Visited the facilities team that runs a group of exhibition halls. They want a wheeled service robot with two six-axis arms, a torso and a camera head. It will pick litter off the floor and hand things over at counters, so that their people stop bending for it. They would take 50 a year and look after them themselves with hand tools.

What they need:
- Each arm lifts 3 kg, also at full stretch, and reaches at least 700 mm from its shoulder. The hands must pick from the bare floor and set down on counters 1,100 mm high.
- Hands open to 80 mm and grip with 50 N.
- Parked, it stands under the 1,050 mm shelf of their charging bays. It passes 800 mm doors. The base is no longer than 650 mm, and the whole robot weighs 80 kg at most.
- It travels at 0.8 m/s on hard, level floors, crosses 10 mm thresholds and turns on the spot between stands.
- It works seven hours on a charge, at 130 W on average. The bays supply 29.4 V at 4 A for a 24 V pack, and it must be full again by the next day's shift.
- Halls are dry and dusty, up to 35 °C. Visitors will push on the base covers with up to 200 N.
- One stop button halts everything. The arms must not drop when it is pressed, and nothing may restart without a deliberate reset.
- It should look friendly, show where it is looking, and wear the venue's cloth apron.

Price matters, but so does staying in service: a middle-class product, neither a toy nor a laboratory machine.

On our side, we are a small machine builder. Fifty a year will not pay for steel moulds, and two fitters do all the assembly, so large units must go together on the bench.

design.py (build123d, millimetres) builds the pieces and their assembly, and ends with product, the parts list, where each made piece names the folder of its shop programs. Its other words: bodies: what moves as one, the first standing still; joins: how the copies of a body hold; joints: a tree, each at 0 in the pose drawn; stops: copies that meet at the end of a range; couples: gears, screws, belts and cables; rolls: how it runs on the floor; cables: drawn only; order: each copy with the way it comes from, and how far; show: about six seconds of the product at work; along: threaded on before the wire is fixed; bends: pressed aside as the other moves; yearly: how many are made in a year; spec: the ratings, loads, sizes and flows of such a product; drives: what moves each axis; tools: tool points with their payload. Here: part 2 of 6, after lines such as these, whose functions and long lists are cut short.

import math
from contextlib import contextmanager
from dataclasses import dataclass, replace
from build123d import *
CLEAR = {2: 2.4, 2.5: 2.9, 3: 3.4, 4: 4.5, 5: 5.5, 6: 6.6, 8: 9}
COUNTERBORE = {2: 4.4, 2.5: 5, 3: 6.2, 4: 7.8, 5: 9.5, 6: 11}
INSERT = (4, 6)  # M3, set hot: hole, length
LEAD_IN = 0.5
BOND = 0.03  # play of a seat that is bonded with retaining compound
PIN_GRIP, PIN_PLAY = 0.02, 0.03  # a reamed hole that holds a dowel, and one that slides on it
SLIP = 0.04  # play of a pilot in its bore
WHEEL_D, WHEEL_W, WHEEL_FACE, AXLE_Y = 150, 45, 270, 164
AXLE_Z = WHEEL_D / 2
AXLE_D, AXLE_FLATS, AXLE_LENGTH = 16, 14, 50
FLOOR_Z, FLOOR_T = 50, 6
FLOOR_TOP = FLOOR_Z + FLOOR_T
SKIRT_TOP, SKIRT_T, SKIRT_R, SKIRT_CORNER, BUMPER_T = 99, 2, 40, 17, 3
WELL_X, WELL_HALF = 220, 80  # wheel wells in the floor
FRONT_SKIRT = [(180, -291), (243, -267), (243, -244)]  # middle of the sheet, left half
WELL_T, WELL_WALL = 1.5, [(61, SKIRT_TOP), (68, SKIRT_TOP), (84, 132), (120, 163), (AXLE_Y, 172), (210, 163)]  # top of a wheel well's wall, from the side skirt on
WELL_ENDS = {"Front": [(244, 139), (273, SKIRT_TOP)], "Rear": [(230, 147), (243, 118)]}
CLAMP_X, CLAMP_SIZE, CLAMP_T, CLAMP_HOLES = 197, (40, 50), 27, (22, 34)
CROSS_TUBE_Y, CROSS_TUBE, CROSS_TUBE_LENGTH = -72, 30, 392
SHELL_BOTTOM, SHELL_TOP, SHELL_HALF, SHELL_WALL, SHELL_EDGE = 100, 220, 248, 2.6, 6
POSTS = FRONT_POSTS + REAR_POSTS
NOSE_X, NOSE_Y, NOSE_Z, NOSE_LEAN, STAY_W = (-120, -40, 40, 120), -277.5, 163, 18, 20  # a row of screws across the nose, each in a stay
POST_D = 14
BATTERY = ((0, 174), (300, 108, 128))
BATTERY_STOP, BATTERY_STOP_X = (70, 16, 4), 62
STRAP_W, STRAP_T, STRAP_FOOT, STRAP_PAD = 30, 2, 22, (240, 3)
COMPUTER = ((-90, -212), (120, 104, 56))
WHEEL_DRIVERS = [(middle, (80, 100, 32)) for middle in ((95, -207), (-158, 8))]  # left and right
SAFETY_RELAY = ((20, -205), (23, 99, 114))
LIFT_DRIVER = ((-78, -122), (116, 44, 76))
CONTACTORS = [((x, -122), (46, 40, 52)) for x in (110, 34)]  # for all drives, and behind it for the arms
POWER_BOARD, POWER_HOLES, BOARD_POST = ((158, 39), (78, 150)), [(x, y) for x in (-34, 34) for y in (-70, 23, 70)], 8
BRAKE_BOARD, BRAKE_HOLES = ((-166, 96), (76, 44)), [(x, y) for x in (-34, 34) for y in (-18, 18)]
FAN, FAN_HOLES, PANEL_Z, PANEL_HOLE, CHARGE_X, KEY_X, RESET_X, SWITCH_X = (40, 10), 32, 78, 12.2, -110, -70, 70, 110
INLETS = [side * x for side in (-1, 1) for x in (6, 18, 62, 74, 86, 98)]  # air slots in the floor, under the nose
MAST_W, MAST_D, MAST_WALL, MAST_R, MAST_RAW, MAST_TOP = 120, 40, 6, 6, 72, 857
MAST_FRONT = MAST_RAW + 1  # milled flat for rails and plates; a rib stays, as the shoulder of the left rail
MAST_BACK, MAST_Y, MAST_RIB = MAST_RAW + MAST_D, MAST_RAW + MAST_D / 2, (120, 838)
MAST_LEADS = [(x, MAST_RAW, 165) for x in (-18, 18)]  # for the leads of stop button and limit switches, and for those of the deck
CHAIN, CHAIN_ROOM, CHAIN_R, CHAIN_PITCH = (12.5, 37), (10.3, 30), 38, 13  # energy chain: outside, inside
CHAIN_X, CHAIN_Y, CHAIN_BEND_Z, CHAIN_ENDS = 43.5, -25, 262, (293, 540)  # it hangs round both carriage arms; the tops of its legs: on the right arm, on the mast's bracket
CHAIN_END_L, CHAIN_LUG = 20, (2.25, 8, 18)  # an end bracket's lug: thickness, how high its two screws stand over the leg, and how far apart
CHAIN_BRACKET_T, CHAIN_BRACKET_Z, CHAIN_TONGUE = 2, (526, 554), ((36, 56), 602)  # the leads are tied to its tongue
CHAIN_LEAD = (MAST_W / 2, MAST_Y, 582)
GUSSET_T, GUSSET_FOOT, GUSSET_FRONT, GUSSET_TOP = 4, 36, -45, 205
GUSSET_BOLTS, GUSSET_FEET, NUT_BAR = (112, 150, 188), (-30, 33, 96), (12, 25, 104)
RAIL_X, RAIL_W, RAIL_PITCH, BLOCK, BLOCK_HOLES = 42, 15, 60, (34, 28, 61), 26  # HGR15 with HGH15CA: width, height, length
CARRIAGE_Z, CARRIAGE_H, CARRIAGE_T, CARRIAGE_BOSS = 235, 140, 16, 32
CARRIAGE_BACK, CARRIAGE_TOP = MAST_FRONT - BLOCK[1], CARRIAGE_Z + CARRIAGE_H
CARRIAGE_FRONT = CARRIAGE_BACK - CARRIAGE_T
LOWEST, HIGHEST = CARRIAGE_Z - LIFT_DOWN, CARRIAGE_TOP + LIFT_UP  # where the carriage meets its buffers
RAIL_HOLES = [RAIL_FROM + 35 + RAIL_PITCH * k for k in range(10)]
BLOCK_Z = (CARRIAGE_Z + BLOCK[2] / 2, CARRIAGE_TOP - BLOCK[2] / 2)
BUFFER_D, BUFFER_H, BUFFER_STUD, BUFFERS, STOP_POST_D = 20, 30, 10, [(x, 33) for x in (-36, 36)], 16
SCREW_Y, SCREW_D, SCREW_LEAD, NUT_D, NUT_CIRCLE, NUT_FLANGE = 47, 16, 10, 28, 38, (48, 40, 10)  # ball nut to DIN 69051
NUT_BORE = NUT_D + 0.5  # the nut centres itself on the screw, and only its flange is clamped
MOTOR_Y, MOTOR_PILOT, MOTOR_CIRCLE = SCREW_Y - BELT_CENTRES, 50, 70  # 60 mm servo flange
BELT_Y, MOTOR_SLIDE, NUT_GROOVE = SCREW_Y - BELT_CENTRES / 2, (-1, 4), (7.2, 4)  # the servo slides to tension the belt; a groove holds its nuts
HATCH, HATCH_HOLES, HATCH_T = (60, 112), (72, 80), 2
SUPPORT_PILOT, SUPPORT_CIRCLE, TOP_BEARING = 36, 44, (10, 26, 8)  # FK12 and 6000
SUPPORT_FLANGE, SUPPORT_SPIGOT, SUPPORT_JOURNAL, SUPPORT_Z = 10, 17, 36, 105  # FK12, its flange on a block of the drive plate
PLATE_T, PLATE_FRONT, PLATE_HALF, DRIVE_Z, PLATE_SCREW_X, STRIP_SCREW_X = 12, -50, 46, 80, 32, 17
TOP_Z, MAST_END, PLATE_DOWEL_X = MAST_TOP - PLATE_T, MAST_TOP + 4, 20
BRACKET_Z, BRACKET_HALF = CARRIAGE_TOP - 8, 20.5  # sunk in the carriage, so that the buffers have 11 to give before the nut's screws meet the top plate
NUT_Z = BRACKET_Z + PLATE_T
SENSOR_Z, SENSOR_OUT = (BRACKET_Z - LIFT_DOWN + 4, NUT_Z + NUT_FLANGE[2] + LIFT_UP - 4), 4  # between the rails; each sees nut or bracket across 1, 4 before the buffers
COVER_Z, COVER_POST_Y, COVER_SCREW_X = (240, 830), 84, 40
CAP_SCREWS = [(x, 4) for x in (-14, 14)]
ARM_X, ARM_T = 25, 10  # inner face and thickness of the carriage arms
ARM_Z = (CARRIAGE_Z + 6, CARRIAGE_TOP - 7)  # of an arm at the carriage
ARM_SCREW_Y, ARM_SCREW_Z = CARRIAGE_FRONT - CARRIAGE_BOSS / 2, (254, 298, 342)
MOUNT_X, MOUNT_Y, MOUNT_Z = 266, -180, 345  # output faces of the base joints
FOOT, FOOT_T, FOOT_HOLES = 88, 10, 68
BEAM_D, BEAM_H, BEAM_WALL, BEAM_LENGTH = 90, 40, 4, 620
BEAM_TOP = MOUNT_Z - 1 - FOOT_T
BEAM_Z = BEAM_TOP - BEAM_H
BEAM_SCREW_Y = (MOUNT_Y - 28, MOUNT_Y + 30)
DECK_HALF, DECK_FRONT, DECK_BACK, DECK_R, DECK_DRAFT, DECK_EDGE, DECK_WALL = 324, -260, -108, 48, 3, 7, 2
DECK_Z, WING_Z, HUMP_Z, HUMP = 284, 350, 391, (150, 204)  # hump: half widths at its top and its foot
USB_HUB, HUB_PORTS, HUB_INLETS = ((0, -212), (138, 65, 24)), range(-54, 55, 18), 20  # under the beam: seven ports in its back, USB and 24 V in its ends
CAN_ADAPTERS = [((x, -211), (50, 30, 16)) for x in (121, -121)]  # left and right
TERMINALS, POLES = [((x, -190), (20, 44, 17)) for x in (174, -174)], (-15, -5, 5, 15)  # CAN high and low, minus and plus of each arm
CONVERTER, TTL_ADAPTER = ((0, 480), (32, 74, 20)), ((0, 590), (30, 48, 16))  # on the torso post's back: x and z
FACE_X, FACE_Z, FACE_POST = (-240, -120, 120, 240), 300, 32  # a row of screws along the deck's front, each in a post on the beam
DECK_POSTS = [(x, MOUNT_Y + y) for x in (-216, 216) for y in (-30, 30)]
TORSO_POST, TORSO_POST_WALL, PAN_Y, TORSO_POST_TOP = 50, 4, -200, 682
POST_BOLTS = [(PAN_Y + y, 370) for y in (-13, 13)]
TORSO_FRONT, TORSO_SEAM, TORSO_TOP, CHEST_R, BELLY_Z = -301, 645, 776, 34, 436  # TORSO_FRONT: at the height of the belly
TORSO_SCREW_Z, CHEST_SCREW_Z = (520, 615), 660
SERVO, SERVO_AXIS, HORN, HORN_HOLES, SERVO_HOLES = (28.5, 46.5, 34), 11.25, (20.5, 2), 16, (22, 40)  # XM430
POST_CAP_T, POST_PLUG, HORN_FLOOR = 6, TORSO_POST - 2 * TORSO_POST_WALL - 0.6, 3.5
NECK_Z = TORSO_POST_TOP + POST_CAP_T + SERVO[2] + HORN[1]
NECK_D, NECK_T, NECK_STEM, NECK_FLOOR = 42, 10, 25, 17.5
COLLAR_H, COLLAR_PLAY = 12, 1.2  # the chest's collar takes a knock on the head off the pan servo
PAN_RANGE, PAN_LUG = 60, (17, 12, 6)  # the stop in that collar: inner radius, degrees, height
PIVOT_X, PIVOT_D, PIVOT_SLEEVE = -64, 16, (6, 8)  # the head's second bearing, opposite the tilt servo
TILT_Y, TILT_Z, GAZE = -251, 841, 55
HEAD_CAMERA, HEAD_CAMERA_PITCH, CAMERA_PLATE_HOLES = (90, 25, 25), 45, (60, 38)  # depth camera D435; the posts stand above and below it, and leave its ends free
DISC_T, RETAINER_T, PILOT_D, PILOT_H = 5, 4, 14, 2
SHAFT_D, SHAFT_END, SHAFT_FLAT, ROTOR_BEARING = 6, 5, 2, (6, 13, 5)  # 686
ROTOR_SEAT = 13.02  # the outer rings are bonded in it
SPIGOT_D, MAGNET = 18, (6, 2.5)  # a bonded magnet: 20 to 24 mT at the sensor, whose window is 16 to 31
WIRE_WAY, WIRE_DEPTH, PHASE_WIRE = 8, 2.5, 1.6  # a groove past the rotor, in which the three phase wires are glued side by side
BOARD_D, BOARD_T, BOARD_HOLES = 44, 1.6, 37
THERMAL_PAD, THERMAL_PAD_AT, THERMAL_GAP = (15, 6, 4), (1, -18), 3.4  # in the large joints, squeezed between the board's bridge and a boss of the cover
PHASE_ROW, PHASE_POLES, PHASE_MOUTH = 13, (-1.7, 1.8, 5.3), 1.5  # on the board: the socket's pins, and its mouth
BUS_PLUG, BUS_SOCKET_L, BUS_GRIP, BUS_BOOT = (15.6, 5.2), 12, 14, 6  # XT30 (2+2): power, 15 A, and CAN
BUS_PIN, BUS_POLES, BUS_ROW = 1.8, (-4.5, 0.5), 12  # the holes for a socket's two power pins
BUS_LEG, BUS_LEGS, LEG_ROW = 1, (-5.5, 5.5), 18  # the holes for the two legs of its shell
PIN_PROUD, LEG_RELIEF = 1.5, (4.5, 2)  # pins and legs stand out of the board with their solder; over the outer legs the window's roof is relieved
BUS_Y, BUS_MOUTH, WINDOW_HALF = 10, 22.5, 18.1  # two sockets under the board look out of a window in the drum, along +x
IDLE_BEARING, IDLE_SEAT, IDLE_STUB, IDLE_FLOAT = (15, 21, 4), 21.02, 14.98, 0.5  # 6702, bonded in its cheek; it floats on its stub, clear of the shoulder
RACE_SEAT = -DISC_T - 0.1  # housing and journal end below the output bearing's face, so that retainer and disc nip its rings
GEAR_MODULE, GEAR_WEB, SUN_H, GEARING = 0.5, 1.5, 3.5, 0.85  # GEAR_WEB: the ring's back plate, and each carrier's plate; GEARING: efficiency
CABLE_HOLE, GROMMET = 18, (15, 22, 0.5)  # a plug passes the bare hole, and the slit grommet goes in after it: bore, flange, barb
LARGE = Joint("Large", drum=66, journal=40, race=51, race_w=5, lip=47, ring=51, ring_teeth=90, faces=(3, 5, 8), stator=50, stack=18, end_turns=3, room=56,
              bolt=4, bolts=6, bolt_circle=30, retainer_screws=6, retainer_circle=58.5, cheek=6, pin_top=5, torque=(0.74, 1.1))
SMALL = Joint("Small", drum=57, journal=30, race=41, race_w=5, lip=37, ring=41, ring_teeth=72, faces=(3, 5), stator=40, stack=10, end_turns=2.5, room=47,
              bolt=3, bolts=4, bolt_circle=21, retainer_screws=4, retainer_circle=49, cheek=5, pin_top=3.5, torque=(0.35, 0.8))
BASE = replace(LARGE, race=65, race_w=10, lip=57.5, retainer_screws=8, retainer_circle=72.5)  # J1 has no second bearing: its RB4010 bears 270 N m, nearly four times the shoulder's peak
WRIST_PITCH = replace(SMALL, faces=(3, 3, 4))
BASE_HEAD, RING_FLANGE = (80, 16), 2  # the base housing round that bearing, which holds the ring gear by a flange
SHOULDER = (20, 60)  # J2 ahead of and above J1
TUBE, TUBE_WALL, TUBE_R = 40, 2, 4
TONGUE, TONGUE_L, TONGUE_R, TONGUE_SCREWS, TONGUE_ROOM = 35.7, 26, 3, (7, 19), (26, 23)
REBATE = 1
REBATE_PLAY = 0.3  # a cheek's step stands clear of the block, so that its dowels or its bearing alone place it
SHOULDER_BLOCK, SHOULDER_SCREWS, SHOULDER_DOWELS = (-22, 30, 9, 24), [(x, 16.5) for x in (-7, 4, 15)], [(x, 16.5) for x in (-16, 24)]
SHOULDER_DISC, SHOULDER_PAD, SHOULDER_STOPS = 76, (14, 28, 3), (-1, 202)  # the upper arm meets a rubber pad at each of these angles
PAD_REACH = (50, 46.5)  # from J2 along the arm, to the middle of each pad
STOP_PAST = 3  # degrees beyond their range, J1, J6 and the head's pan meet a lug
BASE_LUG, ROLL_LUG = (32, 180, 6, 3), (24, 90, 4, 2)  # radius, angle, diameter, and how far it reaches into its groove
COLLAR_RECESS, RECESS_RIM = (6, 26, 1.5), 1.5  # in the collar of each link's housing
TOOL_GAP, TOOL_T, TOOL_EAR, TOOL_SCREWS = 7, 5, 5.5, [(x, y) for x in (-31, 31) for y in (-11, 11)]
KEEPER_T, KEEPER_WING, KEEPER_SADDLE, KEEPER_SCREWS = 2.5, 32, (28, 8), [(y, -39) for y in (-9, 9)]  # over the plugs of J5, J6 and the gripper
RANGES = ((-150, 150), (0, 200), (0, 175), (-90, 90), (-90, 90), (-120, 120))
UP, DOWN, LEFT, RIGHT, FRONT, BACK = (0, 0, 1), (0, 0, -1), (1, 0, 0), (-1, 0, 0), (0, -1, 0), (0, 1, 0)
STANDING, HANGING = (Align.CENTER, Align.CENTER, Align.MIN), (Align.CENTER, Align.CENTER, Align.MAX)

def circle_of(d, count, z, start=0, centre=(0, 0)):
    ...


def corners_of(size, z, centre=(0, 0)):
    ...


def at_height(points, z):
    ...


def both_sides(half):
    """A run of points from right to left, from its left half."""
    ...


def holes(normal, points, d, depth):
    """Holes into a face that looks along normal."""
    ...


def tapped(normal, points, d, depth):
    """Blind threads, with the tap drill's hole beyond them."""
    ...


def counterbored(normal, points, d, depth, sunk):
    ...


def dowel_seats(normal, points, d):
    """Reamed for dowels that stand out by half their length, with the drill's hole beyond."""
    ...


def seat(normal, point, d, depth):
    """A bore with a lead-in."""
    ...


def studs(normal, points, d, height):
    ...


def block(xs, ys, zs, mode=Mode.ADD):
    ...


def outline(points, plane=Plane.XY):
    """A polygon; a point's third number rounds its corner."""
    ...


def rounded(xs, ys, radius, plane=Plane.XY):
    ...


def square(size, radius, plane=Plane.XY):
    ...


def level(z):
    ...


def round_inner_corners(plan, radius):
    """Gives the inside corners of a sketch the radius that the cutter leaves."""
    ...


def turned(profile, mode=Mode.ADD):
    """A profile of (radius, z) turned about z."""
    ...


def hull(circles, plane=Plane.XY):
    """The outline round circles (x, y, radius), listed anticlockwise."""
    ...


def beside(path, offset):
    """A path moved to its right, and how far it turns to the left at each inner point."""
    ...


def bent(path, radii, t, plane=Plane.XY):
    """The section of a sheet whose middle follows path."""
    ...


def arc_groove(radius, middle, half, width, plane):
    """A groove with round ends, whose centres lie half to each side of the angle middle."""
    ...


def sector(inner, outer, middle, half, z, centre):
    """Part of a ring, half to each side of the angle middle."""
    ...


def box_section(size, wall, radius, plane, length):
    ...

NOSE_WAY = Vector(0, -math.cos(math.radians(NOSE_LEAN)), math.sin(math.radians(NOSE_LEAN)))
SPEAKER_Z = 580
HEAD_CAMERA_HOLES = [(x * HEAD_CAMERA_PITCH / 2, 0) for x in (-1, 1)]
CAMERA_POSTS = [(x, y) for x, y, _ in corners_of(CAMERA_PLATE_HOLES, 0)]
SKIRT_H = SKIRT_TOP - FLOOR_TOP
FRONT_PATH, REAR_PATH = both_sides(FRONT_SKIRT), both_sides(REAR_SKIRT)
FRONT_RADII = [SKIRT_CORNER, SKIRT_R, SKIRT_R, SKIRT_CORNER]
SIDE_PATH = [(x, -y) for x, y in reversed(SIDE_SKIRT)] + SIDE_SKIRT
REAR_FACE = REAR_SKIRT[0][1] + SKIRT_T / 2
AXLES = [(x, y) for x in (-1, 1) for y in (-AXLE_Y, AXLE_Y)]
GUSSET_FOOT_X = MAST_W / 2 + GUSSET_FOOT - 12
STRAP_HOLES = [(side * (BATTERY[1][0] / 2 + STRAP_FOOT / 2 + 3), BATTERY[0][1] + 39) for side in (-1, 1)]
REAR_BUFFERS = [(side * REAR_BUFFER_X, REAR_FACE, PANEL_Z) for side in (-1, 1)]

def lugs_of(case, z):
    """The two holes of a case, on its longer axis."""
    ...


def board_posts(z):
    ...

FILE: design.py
def make_floor_plate():
    """Carries everything."""
    front, side, rear = (beside(path, SKIRT_T / 2)[0] for path in (FRONT_PATH, SIDE_PATH, REAR_PATH[::-1]))
    well = lambda y: [(WELL_X, y - WELL_HALF, 6), (WELL_X, y + WELL_HALF, 6)]
    half = [(*front[3], SKIRT_R + 1), (*front[4], SKIRT_CORNER + 1), front[5], *well(-AXLE_Y), (side[0][0], WELL_HALF - AXLE_Y), side[0], (*side[1], SKIRT_R - 1)]
    half += [(*side[2], SKIRT_R - 1), side[3], (side[3][0], AXLE_Y - WELL_HALF), well(AXLE_Y)[0], (WELL_X, rear[0][1]), (*rear[1], SKIRT_R + 1)]
    with BuildPart() as plate:
        extrude(outline(half + [(-x, *rest) for x, *rest in reversed(half)], level(FLOOR_Z)), FLOOR_T)
        holes(UP, [p for x, y in AXLES for p in corners_of(CLAMP_HOLES, FLOOR_TOP, (x * CLAMP_X, y))], 6, FLOOR_T)
        holes(UP, [(x * GUSSET_FOOT_X, y, FLOOR_TOP) for x in (-1, 1) for y in GUSSET_FEET], 6, FLOOR_T)
        holes(UP, at_height(STRAP_HOLES, FLOOR_TOP), 5, FLOOR_T)
        holes(UP, [p for case in (COMPUTER, *WHEEL_DRIVERS, LIFT_DRIVER, *CONTACTORS, SAFETY_RELAY) for p in lugs_of(case, FLOOR_TOP)], 4, FLOOR_T)
        holes(UP, board_posts(FLOOR_TOP), 3, FLOOR_T)
        holes(UP, at_height(POSTS, FLOOR_TOP), CLEAR[5], FLOOR_T)
        holes(UP, corners_of(HATCH_HOLES, FLOOR_TOP, (0, BELT_Y)), 4, FLOOR_T)
        with BuildSketch(level(FLOOR_Z)):
            with Locations((0, BELT_Y)):
                RectangleRounded(*HATCH, 20)
            with Locations(*((x, FRONT_SKIRT[0][1] + 13) for x in INLETS)):
                SlotOverall(14, 6, rotation=90)
        extrude(amount=FLOOR_T, mode=Mode.SUBTRACT)
    return plate.part


def make_hatch_cover():
    """Under the floor: the lift's belt and pulleys are changed through it"""
    with BuildPart() as cover:
        extrude(square((HATCH_HOLES[0] + 14, HATCH[1] + 12), 8), -HATCH_T)
        holes(UP, corners_of(HATCH_HOLES, 0), CLEAR[4], HATCH_T)
    return cover.part


def make_battery_stop():
    """Welded on edge before and behind the pack"""
    with BuildPart() as stop:
        half, high = BATTERY_STOP[0] / 2, BATTERY_STOP[1]
        extrude(outline([(-half, 0), (half, 0), (half, high, 4), (-half, high, 4)]), BATTERY_STOP[2] / 2, both=True)
    return stop.part


def make_front_skirt():
    with BuildPart() as skirt:
        extrude(bent(FRONT_PATH, FRONT_RADII, SKIRT_T, level(FLOOR_TOP)), SKIRT_H)
    return skirt.part


BUMPER_PATH = beside(FRONT_PATH, (SKIRT_T + BUMPER_T) / 2)[0]
BUMPER_RADII = [r + (SKIRT_T + BUMPER_T) / 2 for r in FRONT_RADII]


def make_bumper():
    with BuildPart() as bumper:
        extrude(bent(BUMPER_PATH, BUMPER_RADII, BUMPER_T, level(FLOOR_Z)), SKIRT_TOP - FLOOR_Z)
    return bumper.part


def make_side_skirt():
    with BuildPart() as skirt:
        extrude(bent(SIDE_PATH, SKIRT_R, SKIRT_T, level(FLOOR_TOP)), SKIRT_H)
    return skirt.part


def make_rear_skirt():
    """With the fan's outlet, the charge socket, the key of the lift's brake, the reset button, the main switch and two buffers"""
    with BuildPart() as skirt:
        extrude(bent(REAR_PATH, SKIRT_R, SKIRT_T, level(FLOOR_TOP)), SKIRT_H)
        wall = Plane.XZ.offset(-REAR_FACE)
        with BuildSketch(wall):
            with Locations((0, PANEL_Z)):
                with GridLocations(7, 0, 4, 1):
                    SlotOverall(26, 4.5, rotation=90)
                with GridLocations(FAN_HOLES, FAN_HOLES, 2, 2):
                    Circle(CLEAR[3] / 2)
            with Locations(*((x, PANEL_Z) for x in (CHARGE_X, KEY_X, RESET_X, SWITCH_X))):
                Circle(PANEL_HOLE / 2)
        extrude(amount=SKIRT_T, mode=Mode.SUBTRACT)
        holes(BACK, REAR_BUFFERS, CLEAR[6], SKIRT_T)
    return skirt.part


def well_wall(end):
    """Welded on the floor's edge, it keeps what a tyre throws out of the electrics; drawn along +y"""
    top = WELL_WALL + WELL_ENDS[end]
    with BuildPart() as wall:
        extrude(outline([(top[0][0], FLOOR_TOP), *top, (top[-1][0], FLOOR_TOP)], Plane.YZ), WELL_T / 2, both=True)
        holes(LEFT, [(WELL_T / 2, AXLE_Y, AXLE_Z)], AXLE_D + 2, WELL_T)
    return wall.part


def make_front_well_wall():
    return well_wall("Front")


def make_rear_well_wall():
    return well_wall("Rear")


STAY_SEAT = Plane(Vector(0, NOSE_Y, NOSE_Z) - NOSE_WAY * (SHELL_WALL + 0.2), x_dir=LEFT, z_dir=NOSE_WAY)  # under the shell, y up the nose
STAY_KNEE, STAY_TOP = (tuple(STAY_SEAT.from_local_coords((0, up, -SKIRT_T / 2)))[1:] for up in (-14, 12))
STAY_PATH = [(STAY_KNEE[0], FLOOR_TOP), STAY_KNEE, STAY_TOP]


def make_nose_stay():
    """Welded on the floor"""
    with BuildPart() as stay:
        extrude(bent(STAY_PATH, 1.5 * SKIRT_T, SKIRT_T, Plane.YZ), STAY_W / 2, both=True)
        holes(NOSE_WAY, [STAY_SEAT.origin], 3, SKIRT_T)
    return stay.part


def make_cross_tube():
    """Stiffens the floor in front of the mast"""
    with BuildPart() as tube:
        box_section((CROSS_TUBE, CROSS_TUBE), 2, 4, Plane.YZ.offset(-CROSS_TUBE_LENGTH / 2), CROSS_TUBE_LENGTH)
    return tube.part


PAD_T = AXLE_Z - AXLE_FLATS / 2 - FLOOR_TOP


def make_axle_pad():
    """Under the flat of a hub motor's axle"""
    with BuildPart() as pad:
        extrude(square(CLAMP_SIZE, 4), PAD_T)
        holes(UP, corners_of(CLAMP_HOLES, PAD_T), CLEAR[6], PAD_T)
    return pad.part


def make_axle_clamp():
    """Its channel is 0.5 shallower than the axle is high, so the screws clamp the flats"""
    with BuildPart() as clamp:
        extrude(square(CLAMP_SIZE, 4, level(0.5)), CLAMP_T - 0.5)
        block((-30, 30), (-AXLE_D / 2 - 0.1, AXLE_D / 2 + 0.1), (0, AXLE_FLATS), Mode.SUBTRACT)
        holes(UP, corners_of(CLAMP_HOLES, CLAMP_T), CLEAR[6], CLAMP_T)
    return clamp.part


def post(d, length, top, bottom, depth):
    with BuildPart() as made:
        Cylinder(d / 2, length, align=STANDING)
        chamfer(made.edges().filter_by(GeomType.CIRCLE), LEAD_IN)
        tapped(UP, [(0, 0, length)], top, depth)
        tapped(DOWN, [(0, 0, 0)], bottom, depth)
    return made.part


def make_shell_post():
    """Holds a shell above the floor"""
    return post(POST_D, SHELL_TOP - SHELL_WALL - FLOOR_TOP, 4, 5, 12)


STRAP_HALF, STRAP_TOP = BATTERY[1][0] / 2 + 0.5 + STRAP_T / 2, FLOOR_TOP + BATTERY[1][2] + STRAP_PAD[1] - 0.5 + STRAP_T / 2
STRAP_PATH = both_sides([(STRAP_HALF, STRAP_TOP), (STRAP_HALF, FLOOR_TOP + STRAP_T / 2), (STRAP_HALF + STRAP_FOOT + 1, FLOOR_TOP + STRAP_T / 2)])


def make_battery_strap():
    """Over the pack and down to the floor"""
    with BuildPart() as strap:
        extrude(bent(STRAP_PATH, 1.5 * STRAP_T, STRAP_T, Plane.XZ.offset(-STRAP_HOLES[0][1] - STRAP_W / 2)), STRAP_W)
        holes(UP, at_height(STRAP_HOLES, FLOOR_TOP + STRAP_T), CLEAR[5], STRAP_T)
    return strap.part


def make_strap_pad():
    """Glued under the strap, which squeezes it by 0.5 on the pack"""
    with BuildPart() as pad:
        extrude(square((STRAP_PAD[0], STRAP_W), 3), -STRAP_PAD[1])
    return pad.part


def gusset_path(side):
    x = MAST_W / 2 + GUSSET_T / 2
    return [(side * x, GUSSET_TOP), (side * x, FLOOR_TOP + GUSSET_T / 2), (side * (MAST_W / 2 + GUSSET_FOOT), FLOOR_TOP + GUSSET_T / 2)]


def make_left_gusset():
    with BuildPart() as gusset:
        extrude(bent(gusset_path(1), 1.5 * GUSSET_T, GUSSET_T, Plane.XZ.offset(-MAST_BACK)), MAST_BACK - GUSSET_FRONT)
        extrude(outline([(GUSSET_FRONT, FLOOR_TOP + 30), (MAST_FRONT - 5, GUSSET_TOP), (GUSSET_FRONT, GUSSET_TOP)], Plane.YZ), MAST_W, mode=Mode.SUBTRACT)
        holes(LEFT, [(MAST_W / 2 + GUSSET_T, MAST_Y, z) for z in GUSSET_BOLTS], CLEAR[8], GUSSET_T)
        holes(UP, [(GUSSET_FOOT_X, y, FLOOR_TOP + GUSSET_T) for y in GUSSET_FEET], CLEAR[6], GUSSET_T)
    return gusset.part


def make_right_gusset():
    left = make_left_gusset()
    with BuildPart() as gusset:
        add(left)
        mirror(about=Plane.YZ, mode=Mode.REPLACE)
    return gusset.part


PLATE_SCREWS, PLATE_DOWELS = ([(side * x, z + PLATE_T / 2) for side in (-1, 1) for z in (DRIVE_Z, TOP_Z)] for x in (PLATE_SCREW_X, PLATE_DOWEL_X))
SHOULDER_PLAY = 0.3  # the left rail and its blocks lie against their shoulders, and the right ones follow them
CHAIN_SCREWS = [[(CHAIN_Y + side * CHAIN_LUG[2] / 2, top + CHAIN_LUG[1]) for side in (-1, 1)] for top in CHAIN_ENDS]  # y and z: on the carriage arm, on the bracket
CHAIN_SEAT = CHAIN_X + CHAIN[0] / 2  # the bracket's inner face
CHAIN_BRACKET_SCREWS = [(MAST_Y + y, CHAIN_ENDS[1]) for y in (-8, 8)]
CHAIN_BRACKET = [(x + CHAIN_BRACKET_T / 2, y) for x, y in ((MAST_W / 2, MAST_BACK - MAST_R), (MAST_W / 2, 74), (69, 26), (CHAIN_SEAT, 7), (CHAIN_SEAT, -42))]


def make_mast():
    on_front = lambda points, y=MAST_FRONT: [(x, y, z) for x, z in points]
    shoulder = RAIL_X - RAIL_W / 2
    with BuildPart() as mast:
        box_section((MAST_W, MAST_D), MAST_WALL, MAST_R, Plane((0, MAST_Y, FLOOR_TOP)), MAST_END - FLOOR_TOP)
        block((-MAST_W, MAST_W), (MAST_RAW, MAST_FRONT), (FLOOR_TOP, MAST_END), Mode.SUBTRACT)
        block((SHOULDER_PLAY - shoulder, shoulder), (MAST_RAW, MAST_FRONT), MAST_RIB)
        holes(FRONT, on_front((x * RAIL_X, z) for x in (-1, 1) for z in RAIL_HOLES), 4, MAST_WALL)
        holes(FRONT, on_front(((0, z) for z in SENSOR_Z), MAST_RAW), 8, MAST_WALL)  # M8 x 1
        holes(FRONT, on_front(PLATE_SCREWS), CLEAR[6], MAST_WALL)
        holes(FRONT, on_front(PLATE_DOWELS), 4 + PIN_PLAY, MAST_WALL)
        holes(BACK, on_front(PLATE_SCREWS, MAST_BACK), 11, MAST_WALL)  # for the heads and the key
        holes(BACK, on_front(PLATE_DOWELS, MAST_BACK), CLEAR[6], MAST_WALL)  # for the punch
        holes(BACK, [(x * COVER_SCREW_X, MAST_BACK, z) for x in (-1, 1) for z in COVER_Z], 4, MAST_WALL)
        holes(FRONT, MAST_LEADS, CABLE_HOLE, MAST_WALL)
        holes(LEFT, [CHAIN_LEAD], CABLE_HOLE, MAST_WALL)
        holes(LEFT, [(MAST_W / 2, y, z) for y, z in CHAIN_BRACKET_SCREWS], 4, MAST_WALL)
        for side in (-1, 1):
            holes((side, 0, 0), [(side * MAST_W / 2, MAST_Y, z) for z in GUSSET_BOLTS], CLEAR[8], MAST_WALL)
            holes((side, 0, 0), [(side * MAST_W / 2, COVER_POST_Y, z) for z in COVER_Z], 4, MAST_WALL)
    return mast.part


def make_chain_bracket():
    """Reaches from the mast's side round the carriage to the chain's fixed end."""
    (low, high), (ys, top) = CHAIN_BRACKET_Z, CHAIN_TONGUE
    with BuildPart() as bracket:
        extrude(bent(CHAIN_BRACKET, 1.5 * CHAIN_BRACKET_T, CHAIN_BRACKET_T, level(low)), high - low)
        (x0, y0), (x1, y1) = CHAIN_BRACKET[1:3]
        slant = Plane((x0, y0, 0), x_dir=(x1 - x0, y1 - y0, 0), z_dir=(y1 - y0, x0 - x1, 0))
        extrude(outline([(y0 - ys[1], high), (y0 - ys[0], high), (y0 - ys[0], top, 3), (y0 - ys[1], top, 3)], slant), CHAIN_BRACKET_T / 2, both=True)
        holes(LEFT, [(MAST_W / 2 + CHAIN_BRACKET_T, y, z) for y, z in CHAIN_BRACKET_SCREWS], CLEAR[4], CHAIN_BRACKET_T)
        holes(RIGHT, [(CHAIN_SEAT, y, z) for y, z in CHAIN_SCREWS[1]], 3, CHAIN_BRACKET_T)
    return bracket.part


def make_nut_bar():
    """Inside the mast, behind a gusset: the screws clamp the wall between the two."""
    with BuildPart() as bar:
        Box(*NUT_BAR)
        holes(LEFT, [(NUT_BAR[0] / 2, 0, z - GUSSET_BOLTS[1]) for z in GUSSET_BOLTS], 8, NUT_BAR[0])
    return bar.part


def make_stop_post():
    """Stands on the drive plate and carries a lower buffer."""
    return post(STOP_POST_D, LOWEST - BUFFER_H - DRIVE_Z - PLATE_T, 6, 6, 12)


def mast_plate(z, nose=PLATE_HALF, taper=0):
    """A plate that stands out from the mast's front, on two screws and two dowels, and holds an end of the slot strip."""
    half = PLATE_HALF
    side = [(nose, PLATE_FRONT, 4), (nose, taper - half + nose, 8), (half, taper, 8), (half, MAST_FRONT, 0)] if nose < half else [(half, PLATE_FRONT, 4), (half, MAST_FRONT, 0)]
    extrude(outline(side + [(-x, y, r) for x, y, r in reversed(side)], level(z)), PLATE_T)
    tapped(BACK, [(x * PLATE_SCREW_X, MAST_FRONT, z + PLATE_T / 2) for x in (-1, 1)], 6, 14)
    dowel_seats(BACK, [(x * PLATE_DOWEL_X, MAST_FRONT, z + PLATE_T / 2) for x in (-1, 1)], 4)
    tapped(FRONT, [(x * STRIP_SCREW_X, PLATE_FRONT, z + PLATE_T / 2) for x in (-1, 1)], 3, 8)


MOTOR_SCREWS = [(round(x, 2), round(y, 2)) for x, y, _ in circle_of(MOTOR_CIRCLE, 4, 0, 45, (0, MOTOR_Y))]


def make_drive_plate():
    """The seat of the ball screw's fixed bearing, and slots for the servo, which lifts out with its pulley."""
    top, (near, far) = DRIVE_Z + PLATE_T, MOTOR_SLIDE
    with BuildPart() as plate:
        mast_plate(DRIVE_Z)
        with BuildSketch(level(top)):
            for width, points in ((MOTOR_PILOT + 0.5, [(0, MOTOR_Y)]), (CLEAR[4], MOTOR_SCREWS)):
                with Locations(*((x, y + (near + far) / 2) for x, y in points)):
                    SlotCenterToCenter(far - near, width, rotation=90)
        extrude(amount=-PLATE_T, mode=Mode.SUBTRACT)
        with BuildSketch(level(DRIVE_Z)):
            with Locations(*((x, PLATE_FRONT) for x, _ in MOTOR_SCREWS[:2])):
                SlotCenterToCenter(2 * (MOTOR_SCREWS[0][1] + far + 2 - PLATE_FRONT), NUT_GROOVE[0], rotation=90)
        extrude(amount=NUT_GROOVE[1], mode=Mode.SUBTRACT)
        half = MAST_FRONT - SCREW_Y
        extrude(outline([(-half, SCREW_Y - half, 4), (half, SCREW_Y - half, 4), (half, MAST_FRONT), (-half, MAST_FRONT)], level(top)), SUPPORT_Z - top)
        seat(UP, (0, SCREW_Y, SUPPORT_Z), SUPPORT_PILOT, SUPPORT_Z - DRIVE_Z)
        tapped(UP, circle_of(SUPPORT_CIRCLE, 4, SUPPORT_Z, 45, (0, SCREW_Y)), 4, 12)
        holes(UP, at_height(BUFFERS, top), CLEAR[6], PLATE_T)
    return plate.part


def make_top_plate():
    with BuildPart() as plate:
        mast_plate(TOP_Z, nose=24, taper=20)
        seat(DOWN, (0, SCREW_Y, TOP_Z), TOP_BEARING[1], TOP_BEARING[2] + 1)  # the bearing floats in it
        holes(UP, [(0, SCREW_Y, MAST_TOP)], 20, PLATE_T)
        holes(UP, at_height(CAP_SCREWS, MAST_TOP), 4, PLATE_T)
        holes(UP, at_height(BUFFERS, MAST_TOP), 6, PLATE_T)
    return plate.part


STRIP_SCREWS = [(x * STRIP_SCREW_X, PLATE_FRONT - 2, z + PLATE_T / 2) for x in (-1, 1) for z in (DRIVE_Z, TOP_Z)]


def make_slot_strip():
    """Closes the column's slot between the two carriage arms."""
    with BuildPart() as strip:
        extrude(rounded((1.5 - ARM_X, ARM_X - 1.5), (DRIVE_Z - 2, MAST_TOP + 2), 3, Plane.XZ.offset(-PLATE_FRONT)), 2)
        holes(FRONT, STRIP_SCREWS, CLEAR[3], 2)
    return strip.part


BLOCK_SCREWS = [(x, CARRIAGE_FRONT, z) for side in (-1, 1) for mid in BLOCK_Z for x, z, _ in corners_of((BLOCK_HOLES, BLOCK_HOLES), 0, (side * RAIL_X, mid))]
BRACKET_SCREWS, BRACKET_DOWELS = [(x, ARM_SCREW_Y) for x in (-14, 14)], [(0, ARM_SCREW_Y + y) for y in (-9, 9)]
CARRIAGE_HALF, BLOCK_SUNK = RAIL_X + BLOCK[0] / 2 + 3, 4.5


def make_carriage():
    """A plate on the four blocks, with a boss for the arms, a shoulder for the blocks and a channel for the screw."""
    shoulder, back = RAIL_X - BLOCK[0] / 2, Plane.XZ.offset(-CARRIAGE_BACK)
    with BuildPart() as carriage:
        extrude(rounded((-CARRIAGE_HALF, CARRIAGE_HALF), (CARRIAGE_Z, CARRIAGE_TOP), 4, back), CARRIAGE_T)
        extrude(rounded((-ARM_X, ARM_X), (BRACKET_Z, CARRIAGE_TOP + 10), ARM_X - BRACKET_HALF, back), CARRIAGE_T, mode=Mode.SUBTRACT)
        block((-ARM_X, ARM_X), (CARRIAGE_FRONT - CARRIAGE_BOSS, CARRIAGE_FRONT), (CARRIAGE_Z, BRACKET_Z))
        block((SHOULDER_PLAY - shoulder, shoulder), (CARRIAGE_BACK, CARRIAGE_BACK + 3), (CARRIAGE_Z, BRACKET_Z))
        block((-16, 16), (SCREW_Y - NUT_D / 2 - 2, CARRIAGE_BACK + 3), (CARRIAGE_Z, CARRIAGE_TOP), Mode.SUBTRACT)
        holes(FRONT, BLOCK_SCREWS, CLEAR[4], CARRIAGE_T)
        holes(FRONT, BLOCK_SCREWS, COUNTERBORE[4], BLOCK_SUNK)
        tapped(UP, at_height(BRACKET_SCREWS, BRACKET_Z), 6, 15)
        dowel_seats(UP, at_height(BRACKET_DOWELS, BRACKET_Z), 4)
        for side in (-1, 1):
            tapped((side, 0, 0), [(side * ARM_X, ARM_SCREW_Y, z) for z in ARM_SCREW_Z], 6, 17)
    return carriage.part


def make_nut_bracket():
    with BuildPart() as bracket:
        extrude(rounded((-BRACKET_HALF, BRACKET_HALF), (CARRIAGE_FRONT - CARRIAGE_BOSS, SCREW_Y + NUT_FLANGE[1] / 2), 5, level(BRACKET_Z)), PLATE_T)
        seat(UP, (0, SCREW_Y, NUT_Z), NUT_BORE, PLATE_T)
        holes(UP, circle_of(NUT_CIRCLE, 4, NUT_Z, 45, (0, SCREW_Y)), 5, PLATE_T)
        holes(UP, at_height(BRACKET_SCREWS, NUT_Z), CLEAR[6], PLATE_T)
        holes(UP, at_height(BRACKET_DOWELS, NUT_Z), 4 + PIN_PLAY, PLATE_T)
    return bracket.part


def make_carriage_arm():
    """Reaches from the carriage through the slot and hooks over the beam; the right one carries the chain's end, and the deck's leads are tied in its window; drawn on its middle plane."""
    front, back, top = PAN_Y - TORSO_POST / 2, MOUNT_Y + BEAM_D / 2, HUMP_Z - DECK_WALL - 4
    shape = [(front, BEAM_TOP, 0), (back, BEAM_TOP, 0), (back, BEAM_Z, 3), (-26, BEAM_Z, 20), (6, ARM_Z[0], 8), (CARRIAGE_FRONT, ARM_Z[0], 0),
             (CARRIAGE_FRONT, ARM_Z[1], 0), (back + 5, ARM_Z[1], 20), (back - 20, top, 20), (front, top, 5)]
    with BuildPart() as arm:
        extrude(outline(shape, Plane.YZ), ARM_T / 2, both=True)
        holes(LEFT, [(ARM_T / 2, back, BEAM_TOP)], 9, ARM_T)  # relief for the beam's corner
        extrude(rounded((-118, -30), (BEAM_Z + 20, ARM_Z[1] - 20), 10, Plane.YZ), ARM_T, both=True, mode=Mode.SUBTRACT)
        holes(LEFT, [(ARM_T / 2, ARM_SCREW_Y, z) for z in ARM_SCREW_Z] + [(ARM_T / 2, y, z) for y, z in POST_BOLTS], CLEAR[6], ARM_T)
        tapped(DOWN, [(0, y, BEAM_TOP) for y in BEAM_SCREW_Y], 5, 14)
        holes(LEFT, [(ARM_T / 2, y, z) for y, z in CHAIN_SCREWS[0]], 3, ARM_T)
    return arm.part


BEAM_SCREWS = [(x * (ARM_X + ARM_T / 2), y) for x in (-1, 1) for y in BEAM_SCREW_Y]
FOOT_SCREWS = [p for x in (-1, 1) for p in corners_of((FOOT_HOLES, FOOT_HOLES), BEAM_TOP, (x * MOUNT_X, MOUNT_Y))]
FACE_POSTS = [(x, MOUNT_Y - BEAM_D / 2, FACE_Z) for x in FACE_X]

def make_beam():
    with BuildPart() as beam:
        box_section((BEAM_D, BEAM_H), BEAM_WALL, BEAM_WALL, Plane((-BEAM_LENGTH / 2, MOUNT_Y, BEAM_Z + BEAM_H / 2), x_dir=BACK, z_dir=LEFT), BEAM_LENGTH)
        holes(UP, [(x * MOUNT_X, MOUNT_Y, BEAM_TOP) for x in (-1, 1)], BASE_HEAD[0] + 1, BEAM_H)
        holes(UP, FOOT_SCREWS, CLEAR[6], BEAM_WALL)
        holes(DOWN, at_height(FOOT_SCREWS, BEAM_Z), 11, BEAM_WALL)  # for the heads and the key
        holes(UP, at_height(BEAM_SCREWS, BEAM_TOP), CLEAR[5], BEAM_WALL)
        holes(DOWN, at_height(BEAM_SCREWS, BEAM_Z), 10, BEAM_WALL)
        holes(UP, at_height(DECK_POSTS, BEAM_TOP), 4, BEAM_H)
        holes(DOWN, [p for case in (USB_HUB, *CAN_ADAPTERS, *TERMINALS) for p in lugs_of(case, BEAM_Z)], 4, BEAM_WALL)
        holes(FRONT, FACE_POSTS, 3, BEAM_WALL)
    return beam.part


POST_CAP_SCREWS = [(0, PAN_Y + y * TORSO_POST / 2, TORSO_POST_TOP - 10) for y in (-1, 1)]
SPEAKER_SCREWS = [(0, PAN_Y - TORSO_POST / 2, SPEAKER_Z + z) for z in (-31, 31)]
POST_BACK = PAN_Y + TORSO_POST / 2


def make_torso_post():
    with BuildPart() as made:
        box_section((TORSO_POST, TORSO_POST), TORSO_POST_WALL, TORSO_POST_WALL, Plane((0, PAN_Y, BEAM_TOP)), TORSO_POST_TOP - BEAM_TOP)
        holes(LEFT, [(TORSO_POST / 2, y, z) for y, z in POST_BOLTS], CLEAR[6], TORSO_POST)
        holes(LEFT, [(TORSO_POST / 2, PAN_Y, z) for z in (*TORSO_SCREW_Z, CHEST_SCREW_Z)], 4, TORSO_POST)
        holes(BACK, POST_CAP_SCREWS[1:], CLEAR[3], TORSO_POST)
        holes(FRONT, SPEAKER_SCREWS, 3, TORSO_POST_WALL)
        holes(BACK, [(x, y, z) for case in (CONVERTER, TTL_ADAPTER) for x, z, y in lugs_of(case, POST_BACK)], 4, TORSO_POST_WALL)
    return made.part


def servo_holes(z):
    """The four threads in a servo's back, about its output axis; its case reaches toward +y."""
    return corners_of(SERVO_HOLES, z, (0, SERVO[1] / 2 - SERVO_AXIS))


def make_post_cap():
    """Plugs the torso post and carries the pan servo; drawn about the post's top."""
    with BuildPart() as cap:
        extrude(rounded((1 - TORSO_POST / 2, TORSO_POST / 2 - 1), (-TORSO_POST / 2, TORSO_POST / 2 + 14), 3), POST_CAP_T)
        block((-7, 7), (-POST_PLUG / 2, POST_PLUG / 2), (-17, 0))
        counterbored(DOWN, servo_holes(0), 2.5, POST_CAP_T, 2.5)
        for side in (-1, 1):
            holes((0, side, 0), [(0, side * POST_PLUG / 2, -10)], INSERT[0], INSERT[1] + 2)
    return cap.part


NECK_SCREWS = [(x * HORN_HOLES / 2, PAN_Y) for x in (-1, 1)]
TILT_SERVO = Plane((NECK_T / 2, TILT_Y, TILT_Z), x_dir=DOWN, z_dir=LEFT).location  # its back on the neck, its case toward the column


def make_neck():
    """Stands on the pan servo's horn, holds the tilt servo by its back, and reaches across to the head's pivot."""
    with BuildPart() as neck:
        studs(UP, [(0, PAN_Y, NECK_Z)], NECK_STEM, TORSO_TOP - NECK_Z)
        studs(DOWN, [(0, PAN_Y, TORSO_TOP + 2)], NECK_D, COLLAR_H + 4)
        y, z = TILT_Y, TILT_Z
        shape = [(PAN_Y - 12, TORSO_TOP, 0), (PAN_Y + 12, TORSO_TOP, 0), (PAN_Y + 12, TORSO_TOP + 16, 12), (y + 41, z - 22, 10), (y + 41, z + 16, 7), (y - 13, z + 16, 5), (y - 13, z - 16, 5), (y + 17, z - 16, 5), (y + 22, z - 36, 8)]
        extrude(outline(shape, Plane.YZ), NECK_T / 2, both=True)
        counterbored(UP, at_height(NECK_SCREWS, TORSO_TOP + 2), 2, TORSO_TOP + 2 - NECK_Z, TORSO_TOP + 2 - NECK_Z - NECK_FLOOR)
        extrude(rounded((-3.5, 3.5), (PAN_Y + 13.5, PAN_Y + NECK_D), 3, level(TORSO_TOP + 2)), -COLLAR_H - 4, mode=Mode.SUBTRACT)  # the leads are laid in here
        extrude(sector(PAN_LUG[0] - 1, NECK_D, 270, PAN_RANGE + STOP_PAST + PAN_LUG[1], TORSO_TOP - COLLAR_H - 2, (0, PAN_Y)), PAN_LUG[2] + 3, dir=UP, mode=Mode.SUBTRACT)
        studs(RIGHT, [(0, y, z)], PIVOT_D, -PIVOT_X)
        holes(RIGHT, [(PIVOT_X, y, z)], INSERT[0], INSERT[1] + 2)
        counterbored(RIGHT, [(TILT_SERVO * Pos(p)).position for p in servo_holes(-NECK_T)], 2.5, NECK_T, 4)
    return neck.part


def make_camera_plate():
    with BuildPart() as plate:
        extrude(square([pitch + 9 for pitch in CAMERA_PLATE_HOLES], 4.5), -2)
        holes(UP, at_height(HEAD_CAMERA_HOLES + CAMERA_POSTS, 0), CLEAR[3], 2)
    return plate.part


# ================================================================ arm joints
def wire_way(j, z):
    return 0, (WIRE_WAY - j.room) / 2 - WIRE_DEPTH, z


def window(j, z):
    """Where the two bus plugs go in."""
    return rounded((0, j.drum / 2 + 3), (-WINDOW_HALF, WINDOW_HALF), 6.5, level(z))


def leg_reliefs(j):
    """Over those legs of the bus sockets that lie outside the motor room."""
    outer = BUS_Y + BUS_LEGS[1]
    return [(LEG_ROW, side * outer, j.roof) for side in (-1, 1) if 2 * math.hypot(LEG_ROW, outer) + LEG_RELIEF[0] > j.room]


def joint_cavities(j):
    """What every housing holds: the gear room, the rotor's bearings, and the motor room round the stator's spigot."""
    seat(UP, (0, 0, RACE_SEAT), j.ring, RACE_SEAT - j.gear_floor)
    seat(UP, (0, 0, j.gear_floor), ROTOR_SEAT, j.gear_floor - j.spigot_end - 1)
    seat(DOWN, (0, 0, j.rear), j.room, j.motor_floor - j.rear)
    turned([(0, j.motor_floor), (SPIGOT_D / 2 + 1.5, j.motor_floor), (SPIGOT_D / 2 + 1.5, j.stack_top), (SPIGOT_D / 2, j.stack_top), (SPIGOT_D / 2, j.spigot_end), (0, j.spigot_end)])
    holes(UP, [(0, 0, j.gear_floor)], ROTOR_SEAT, j.gear_floor - j.spigot_end - 1)
    holes(UP, [(0, 0, j.gear_floor)], ROTOR_BEARING[1] - 2, j.gear_floor - j.spigot_end)
    holes(DOWN, [wire_way(j, j.rear)], WIRE_WAY, j.motor_floor - j.rear)
    extrude(window(j, j.rear), j.roof - j.rear, mode=Mode.SUBTRACT)
    if leg_reliefs(j):
        holes(DOWN, leg_reliefs(j), *LEG_RELIEF)
    holes(UP, j.ring_pins(j.gear_floor), j.bolt + PIN_PLAY, j.gear_floor - j.motor_floor)
    tapped(UP, j.retainer_holes(RACE_SEAT), 2.5, 7.5)
    tapped(DOWN, j.cover_holes(j.rear), 2.5, 7)


def drum(j):
    with Locations((0, 0, j.rear)):
        Cylinder(j.drum / 2, RACE_SEAT - j.rear, align=STANDING)


def tongue(plane):
    """The hollow plug that a link's tube is screwed on, with epoxy in their play; plane lies at the tube's end, its x along the screws."""
    plug = extrude(square((TONGUE, TONGUE), TONGUE_R, plane), TONGUE_L, mode=Mode.PRIVATE)
    add(plug.chamfer(LEAD_IN, None, plug.faces().sort_by(Axis(plane.origin, plane.z_dir))[-1].edges()))
    extrude(square(TONGUE_ROOM[::-1], 5, plane), TONGUE_L, mode=Mode.SUBTRACT)
    for side in (-1, 1):
        holes(plane.x_dir * side, [plane.from_local_coords((side * TONGUE / 2, 0, z)) for z in TONGUE_SCREWS], 4, TONGUE / 2)


def collar_recess(j, side):
    return square(COLLAR_RECESS[:2], 2.5, Plane((j.collar - RECESS_RIM - COLLAR_RECESS[0] / 2, side * TUBE / 2, -j.fork / 2), x_dir=LEFT, z_dir=(0, side, 0)))


def link_housing(j, across, side):
    """A drum with a collar and a tongue, on the end of a link's tube; side is that of the collar's recess."""
    middle = -j.fork / 2
    with BuildPart() as housing:
        drum(j)
        with BuildSketch(level(middle)) as plan:
            Circle(j.drum / 2)
            Rectangle(j.collar, TUBE, align=(Align.MIN, Align.CENTER))
            round_inner_corners(plan, 8.5)
        extrude(amount=TUBE / 2, both=True)
        extrude(collar_recess(j, side), COLLAR_RECESS[2], dir=(0, -side, 0), mode=Mode.SUBTRACT)
        tongue(Plane((j.collar, 0, middle), x_dir=across, z_dir=LEFT))
        joint_cavities(j)
    return housing.part


FOOT_DOWELS = circle_of(BASE.retainer_circle, 4, RACE_SEAT, 45)
BASE_SEAT = BASE.gear_top - RING_FLANGE - 0.2


def make_base_housing():
    """Its head holds the wide bearing; four dowels take its torque into the foot."""
    with BuildPart() as housing:
        drum(BASE)
        studs(DOWN, [(0, 0, RACE_SEAT)], *BASE_HEAD)
        joint_cavities(BASE)
        seat(UP, (0, 0, RACE_SEAT), BASE.race, RACE_SEAT - BASE_SEAT)
        seat(UP, (0, 0, BASE_SEAT), BASE.ring, 1)
        dowel_seats(UP, FOOT_DOWELS, 3)
    return housing.part


def make_arm_housing():
    return link_housing(LARGE, UP, 1)


def make_pitch_housing():
    """Its screws go in from above and below, since its plugs lie close along the tube's side; there it has a thread for the leads' clamp."""
    j, body = WRIST_PITCH, link_housing(WRIST_PITCH, BACK, -1)
    with BuildPart() as housing:
        add(body)
        holes(DOWN, [(j.collar + TONGUE_SCREWS[1], 0, -(j.fork + TONGUE) / 2)], 4, TONGUE / 2)
    return housing.part


KEEPER_THREADS = [(math.sqrt(SMALL.drum**2 / 4 - y**2), y, z) for y, z in KEEPER_SCREWS]


def keeper_threads():
    """Through the drum's wall, in front of its window."""
    holes(LEFT, [(SMALL.drum / 2, y, z) for y, z in KEEPER_SCREWS], 3, 8)


def make_wrist_housing():
    with BuildPart() as housing:
        drum(SMALL)
        joint_cavities(SMALL)
        keeper_threads()
    return housing.part


def tool_ears(z):
    """A rib on each side, round two screws."""
    (x, y), ear = TOOL_SCREWS[-1], TOOL_EAR
    return rounded((-x - ear, x + ear), (-y - ear, y + ear), ear, level(z))


def ribbed_drum(z):
    with BuildSketch(level(z), mode=Mode.PRIVATE) as plan:
        add(tool_ears(0))
        Circle(SMALL.drum / 2)
        round_inner_corners(plan, 6.5)
    return plan.sketch


def make_gripper_housing():
    """Drawn with its window on +x, and its ribs beside it."""
    with BuildPart() as housing:
        drum(SMALL)
        extrude(Rot(0, 0, 90) * ribbed_drum(SMALL.rear), 16)
        joint_cavities(SMALL)
        keeper_threads()
        tapped(DOWN, [(y, x, SMALL.rear) for x, y in TOOL_SCREWS], 3, 8)
    return housing.part


def retainer_cuts(j, top=-1):
    """The lip over the output bearing's outer ring, and its screws."""
    holes(UP, [(0, 0, top)], j.lip, top + DISC_T)
    counterbored(UP, j.retainer_holes(top), 2.5, top + DISC_T, top + 3.5)


def retainer(j):
    with BuildPart() as ring:
        with Locations((0, 0, -DISC_T)):
            Cylinder(j.drum / 2, RETAINER_T, align=STANDING)
        chamfer(ring.edges().group_by(Axis.Z)[-1], LEAD_IN)
        retainer_cuts(j)
    return ring.part


def make_large_retainer():
    return retainer(LARGE)


def make_small_retainer():
    return retainer(SMALL)


def output_bolts(j, thick, top):
    """The bolt circle, with the two reamed holes for the carrier's pins."""
    holes(UP, j.output_holes(top), CLEAR[j.bolt], thick)
    holes(UP, j.output_pins(top), j.bolt + PIN_PLAY, thick)


def output_disc(j):
    """On the carrier's pilot, under the output screws; it clamps the bearing's inner ring and turns in the retainer with a narrow gap."""
    with BuildPart() as disc:
        turned([(0, -DISC_T), (j.journal / 2 + 2, -DISC_T), (j.journal / 2 + 2, 0.5 - DISC_T), (j.race / 2 - 2.4, 1 - DISC_T), (j.race / 2 - 2.4, 0), (0, 0)])
        seat(DOWN, (0, 0, -DISC_T), PILOT_D, DISC_T)
        output_bolts(j, DISC_T, 0)
    return disc.part


def make_large_disc():
    return output_disc(LARGE)


def make_small_disc():
    return output_disc(SMALL)


def shaft_profile(j):
    """From the rotor's end to the sun's: (radius, z)."""
    end, seat_r, collar, width = (SHAFT_END - BOND) / 2, (SHAFT_D - BOND) / 2, SHAFT_D / 2 + 0.8, ROTOR_BEARING[2]
    rear, front, tip = j.spigot_end + 1, j.gear_floor, j.gear_floor + GEAR_WEB + SUN_H
    return [(end - 0.3, j.shaft_end), (end, j.shaft_end + 0.3), (end, rear), (seat_r - 0.3, rear), (seat_r, rear + 0.3), (seat_r, rear + width), (collar, rear + width),
            (collar, front - width), (seat_r, front - width), (seat_r, front + GEAR_WEB - 0.3), (seat_r - 0.3, front + GEAR_WEB), (end, front + GEAR_WEB), (end, tip - 0.3), (end - 0.3, tip)]


def rotor_shaft(j):
    """A collar between its two bearings, and a flat at each end for the rotor and the sun."""
    profile = shaft_profile(j)
    with BuildPart() as shaft:
        turned([(0, profile[0][1]), *profile, (0, profile[-1][1])])
        block((SHAFT_FLAT, 5), (-5, 5), (j.shaft_end, j.spigot_end + 1), Mode.SUBTRACT)
        block((SHAFT_FLAT, 5), (-5, 5), (j.gear_floor + GEAR_WEB, 0), Mode.SUBTRACT)
    return shaft.part


def make_large_shaft():
    return rotor_shaft(LARGE)


def make_small_shaft():
    return rotor_shaft(SMALL)


def board_holes(z):
    return circle_of(BOARD_HOLES, 2, z)


def rear_cover(j, stub):
    """Two posts for the driver board inside, and a channel across the pilot for its sockets and the motor's plug; outside, a stub for the fork's second bearing."""
    bore, end, shoulder = IDLE_STUB, -j.fork - IDLE_BEARING[2], IDLE_FLOAT - j.fork
    with BuildPart() as cover:
        turned([(0, j.back), (j.drum / 2 - LEAD_IN, j.back), (j.drum / 2, j.back + LEAD_IN), (j.drum / 2, j.rear), ((j.room - SLIP) / 2, j.rear), ((j.room - SLIP) / 2, j.rear + 1), (0, j.rear + 1)])
        block((-j.drum, j.drum), (-WINDOW_HALF, WINDOW_HALF), (j.rear, j.rear + 1), Mode.SUBTRACT)
        if j.name == "Large":  # the boss under the thermal pad
            extrude(Pos(THERMAL_PAD_AT) * square(THERMAL_PAD, 0.5, level(j.rear)), j.board - THERMAL_GAP - j.rear)
            on_channel = cover.edges().filter_by(Axis.Z).filter_by_position(Axis.Y, -WINDOW_HALF - 0.1, -WINDOW_HALF + 0.1)
            fillet(on_channel.sort_by_distance((*THERMAL_PAD_AT, j.rear))[:2], 2.5)
        studs(UP, board_holes(j.rear), 4, j.board - j.rear)
        if stub:
            turned([(0, j.back), (bore / 2 + 1, j.back), (bore / 2 + 1, shoulder), (bore / 2, shoulder), (bore / 2, end + 0.3), (bore / 2 - 0.3, end), (0, end)])
        holes(UP, board_holes(j.board), 2, j.board - j.back)
        holes(DOWN, j.cover_holes(j.back), CLEAR[2.5], 2)
    return cover.part


def make_base_cover():
    return rear_cover(BASE, False)


def make_arm_cover():
    return rear_cover(LARGE, True)


def make_pitch_cover():
    return rear_cover(WRIST_PITCH, True)


def make_wrist_cover():
    return rear_cover(SMALL, False)


def make_driver_board():
    """Round, with a tongue toward +y for the two sockets."""
    r, half = BOARD_D / 2, BUS_Y + BUS_PLUG[0] / 2 - 0.3
    with BuildPart() as board:
        with BuildSketch():
            Circle(r)
            add(rounded((-half, half), (0, r + 0.3), 2))
        extrude(amount=BOARD_T)
        holes(UP, circle_of(BOARD_HOLES, 2, BOARD_T, 90), 2.2, BOARD_T)
        holes(UP, [(side * BUS_Y + x, BUS_ROW, BOARD_T) for side in (-1, 1) for x in BUS_POLES], BUS_PIN, BOARD_T)
        holes(UP, [(side * BUS_Y + x, LEG_ROW, BOARD_T) for side in (-1, 1) for x in BUS_LEGS], BUS_LEG, BOARD_T)
        holes(UP, [(PHASE_ROW, y, BOARD_T) for y in PHASE_POLES], BUS_PIN, BOARD_T)
    return board.part


def floor_board(size, points):
    with BuildPart() as board:
        extrude(square(size, 3), BOARD_T)
        holes(UP, at_height(points, BOARD_T), 3.2, BOARD_T)
    return board.part


def make_power_board():
    return floor_board(POWER_BOARD[1], POWER_HOLES)


def make_brake_board():
    return floor_board(BRAKE_BOARD[1], BRAKE_HOLES)


# ================================================================ arm links
def stop_lug(lug):
    """Stands on a retainer's face."""
    radius, angle, d, reach = lug
    studs(UP, circle_of(2 * radius, 1, -1, angle), d, 1 + reach)


def stop_groove(lug, limit):
    """In the underside of the piece that turns over that lug; its ends meet the lug past the joint's range."""
    radius, angle, d, reach = lug
    extrude(arc_groove(radius, angle, limit + STOP_PAST - math.degrees(0.5 / radius), d + 1, Plane.XY), reach + 0.5, mode=Mode.SUBTRACT)


def make_arm_foot():
    """The base joint's retainer, widened into a foot: four M6 on a 68 square"""
    with BuildPart() as foot:
        extrude(square((FOOT, FOOT), 8, level(-1)), -FOOT_T)
        seat(DOWN, (0, 0, -1 - FOOT_T), BASE_HEAD[0] + SLIP, FOOT_T - RETAINER_T)
        retainer_cuts(BASE)
        stop_lug(BASE_LUG)
        holes(UP, at_height(FOOT_DOWELS, -1), 3 + PIN_PLAY, RETAINER_T)
        holes(UP, corners_of((FOOT_HOLES, FOOT_HOLES), -1), 6, FOOT_T)
    return foot.part


def output_face(j, thick):
    """Pilot bore and bolt circle of a piece that lies on a joint's output, from z = 0 to thick."""
    seat(DOWN, (0, 0, 0), PILOT_D, PILOT_H + 0.5)
    output_bolts(j, thick, thick)


def side_threads(points, half, d, depth):
    for side in (-1, 1):
        tapped((0, side, 0), [(x, side * half, z) for x, z in points], d, depth)


REST_SEAT = Pos(SHOULDER[0] - PAD_REACH[0], 0, SHOULDER[1] - TUBE / 2 - SHOULDER_PAD[2] + round((PAD_REACH[0] + SHOULDER_PAD[0] / 2) * math.tan(math.radians(SHOULDER_STOPS[0])), 2))
NOSE_SEAT = Pos(SHOULDER[0], 0, SHOULDER[1]) * Rot(0, SHOULDER_STOPS[1] - 180, 0) * Pos(PAD_REACH[1], 0, -TUBE / 2 - SHOULDER_PAD[2])
SHOULDER_ENDS = (REST_SEAT.position.X - 8, math.ceil(NOSE_SEAT.position.X + 6.5))


def make_shoulder_base():
    """Turns in the deck; the shoulder's cheeks are screwed on its sides. The folded arm rests on its tail, and its nose stops the arm before the deck."""
    (x0, x1, z0, z1), (tail, nose) = SHOULDER_BLOCK, SHOULDER_ENDS
    half, narrow = LARGE.fork / 2 + REBATE, SHOULDER_PAD[1] / 2 + 1
    side = [(tail, narrow, 3), (x0, narrow, 8.5), (x0, half, 3), (x1, half, 3), (x1, narrow, 8.5), (nose, narrow, 3)]
    with BuildPart() as base:
        Cylinder(SHOULDER_DISC / 2, z0, align=STANDING)
        extrude(outline(side + [(x, -y, r) for x, y, r in reversed(side)], level(z0)), z1 - z0)
        extrude(rounded((tail, x0), (-narrow, narrow), 3, level(z1)), REST_SEAT.position.Z - z1)
        extrude(square((40, 40), 0, Plane(NOSE_SEAT)), 10, mode=Mode.SUBTRACT)
        holes(UP, [(0, 0, z1)], 42, z1 - LARGE.cheek)
        stop_groove(BASE_LUG, RANGES[0][1])
        output_face(LARGE, LARGE.cheek)
        side_threads(SHOULDER_SCREWS, half, 4, 8)
        dowel_seats(FRONT, [(x, -half, z) for x, z in SHOULDER_DOWELS], 4)
    return base.part


def make_shoulder_pad():
    with BuildPart() as pad:
        extrude(square(SHOULDER_PAD[:2], 2), SHOULDER_PAD[2])
    return pad.part


def cheek(j, shape, rebate, screws, dowels, driven):
    """A side of a fork, about the joint's axis: its block lies in a rebate. The driven one sits on the output, the other holds a ball bearing."""
    way = 1 if driven else -1
    with BuildPart() as plate:
        extrude(hull(shape), way * j.cheek)
        block((-60, 90), (rebate[0] - REBATE_PLAY, rebate[1] + REBATE_PLAY), (0, way * REBATE), Mode.SUBTRACT)
        holes((0, 0, way), at_height(screws, way * j.cheek), CLEAR[j.bolt], j.cheek)
        if driven:
            holes(UP, at_height(dowels, j.cheek), j.bolt + PIN_PLAY, j.cheek)
            output_face(j, j.cheek)
        else:
            seat(UP, (0, 0, 0), IDLE_SEAT, IDLE_BEARING[2])
            holes(UP, [(0, 0, 0)], IDLE_BEARING[1] - 2, j.cheek)
    return plate.part


def from_shoulder(points):
    return [(x - SHOULDER[0], z - SHOULDER[1]) for x, z in points]


def shoulder_cheek(driven):
    dowels = from_shoulder(SHOULDER_DOWELS)
    return cheek(LARGE, [(0, 0, 28), *((x, z, 6) for x, z in dowels)], (-80, SHOULDER_BLOCK[3] - SHOULDER[1]), from_shoulder(SHOULDER_SCREWS), dowels, driven)
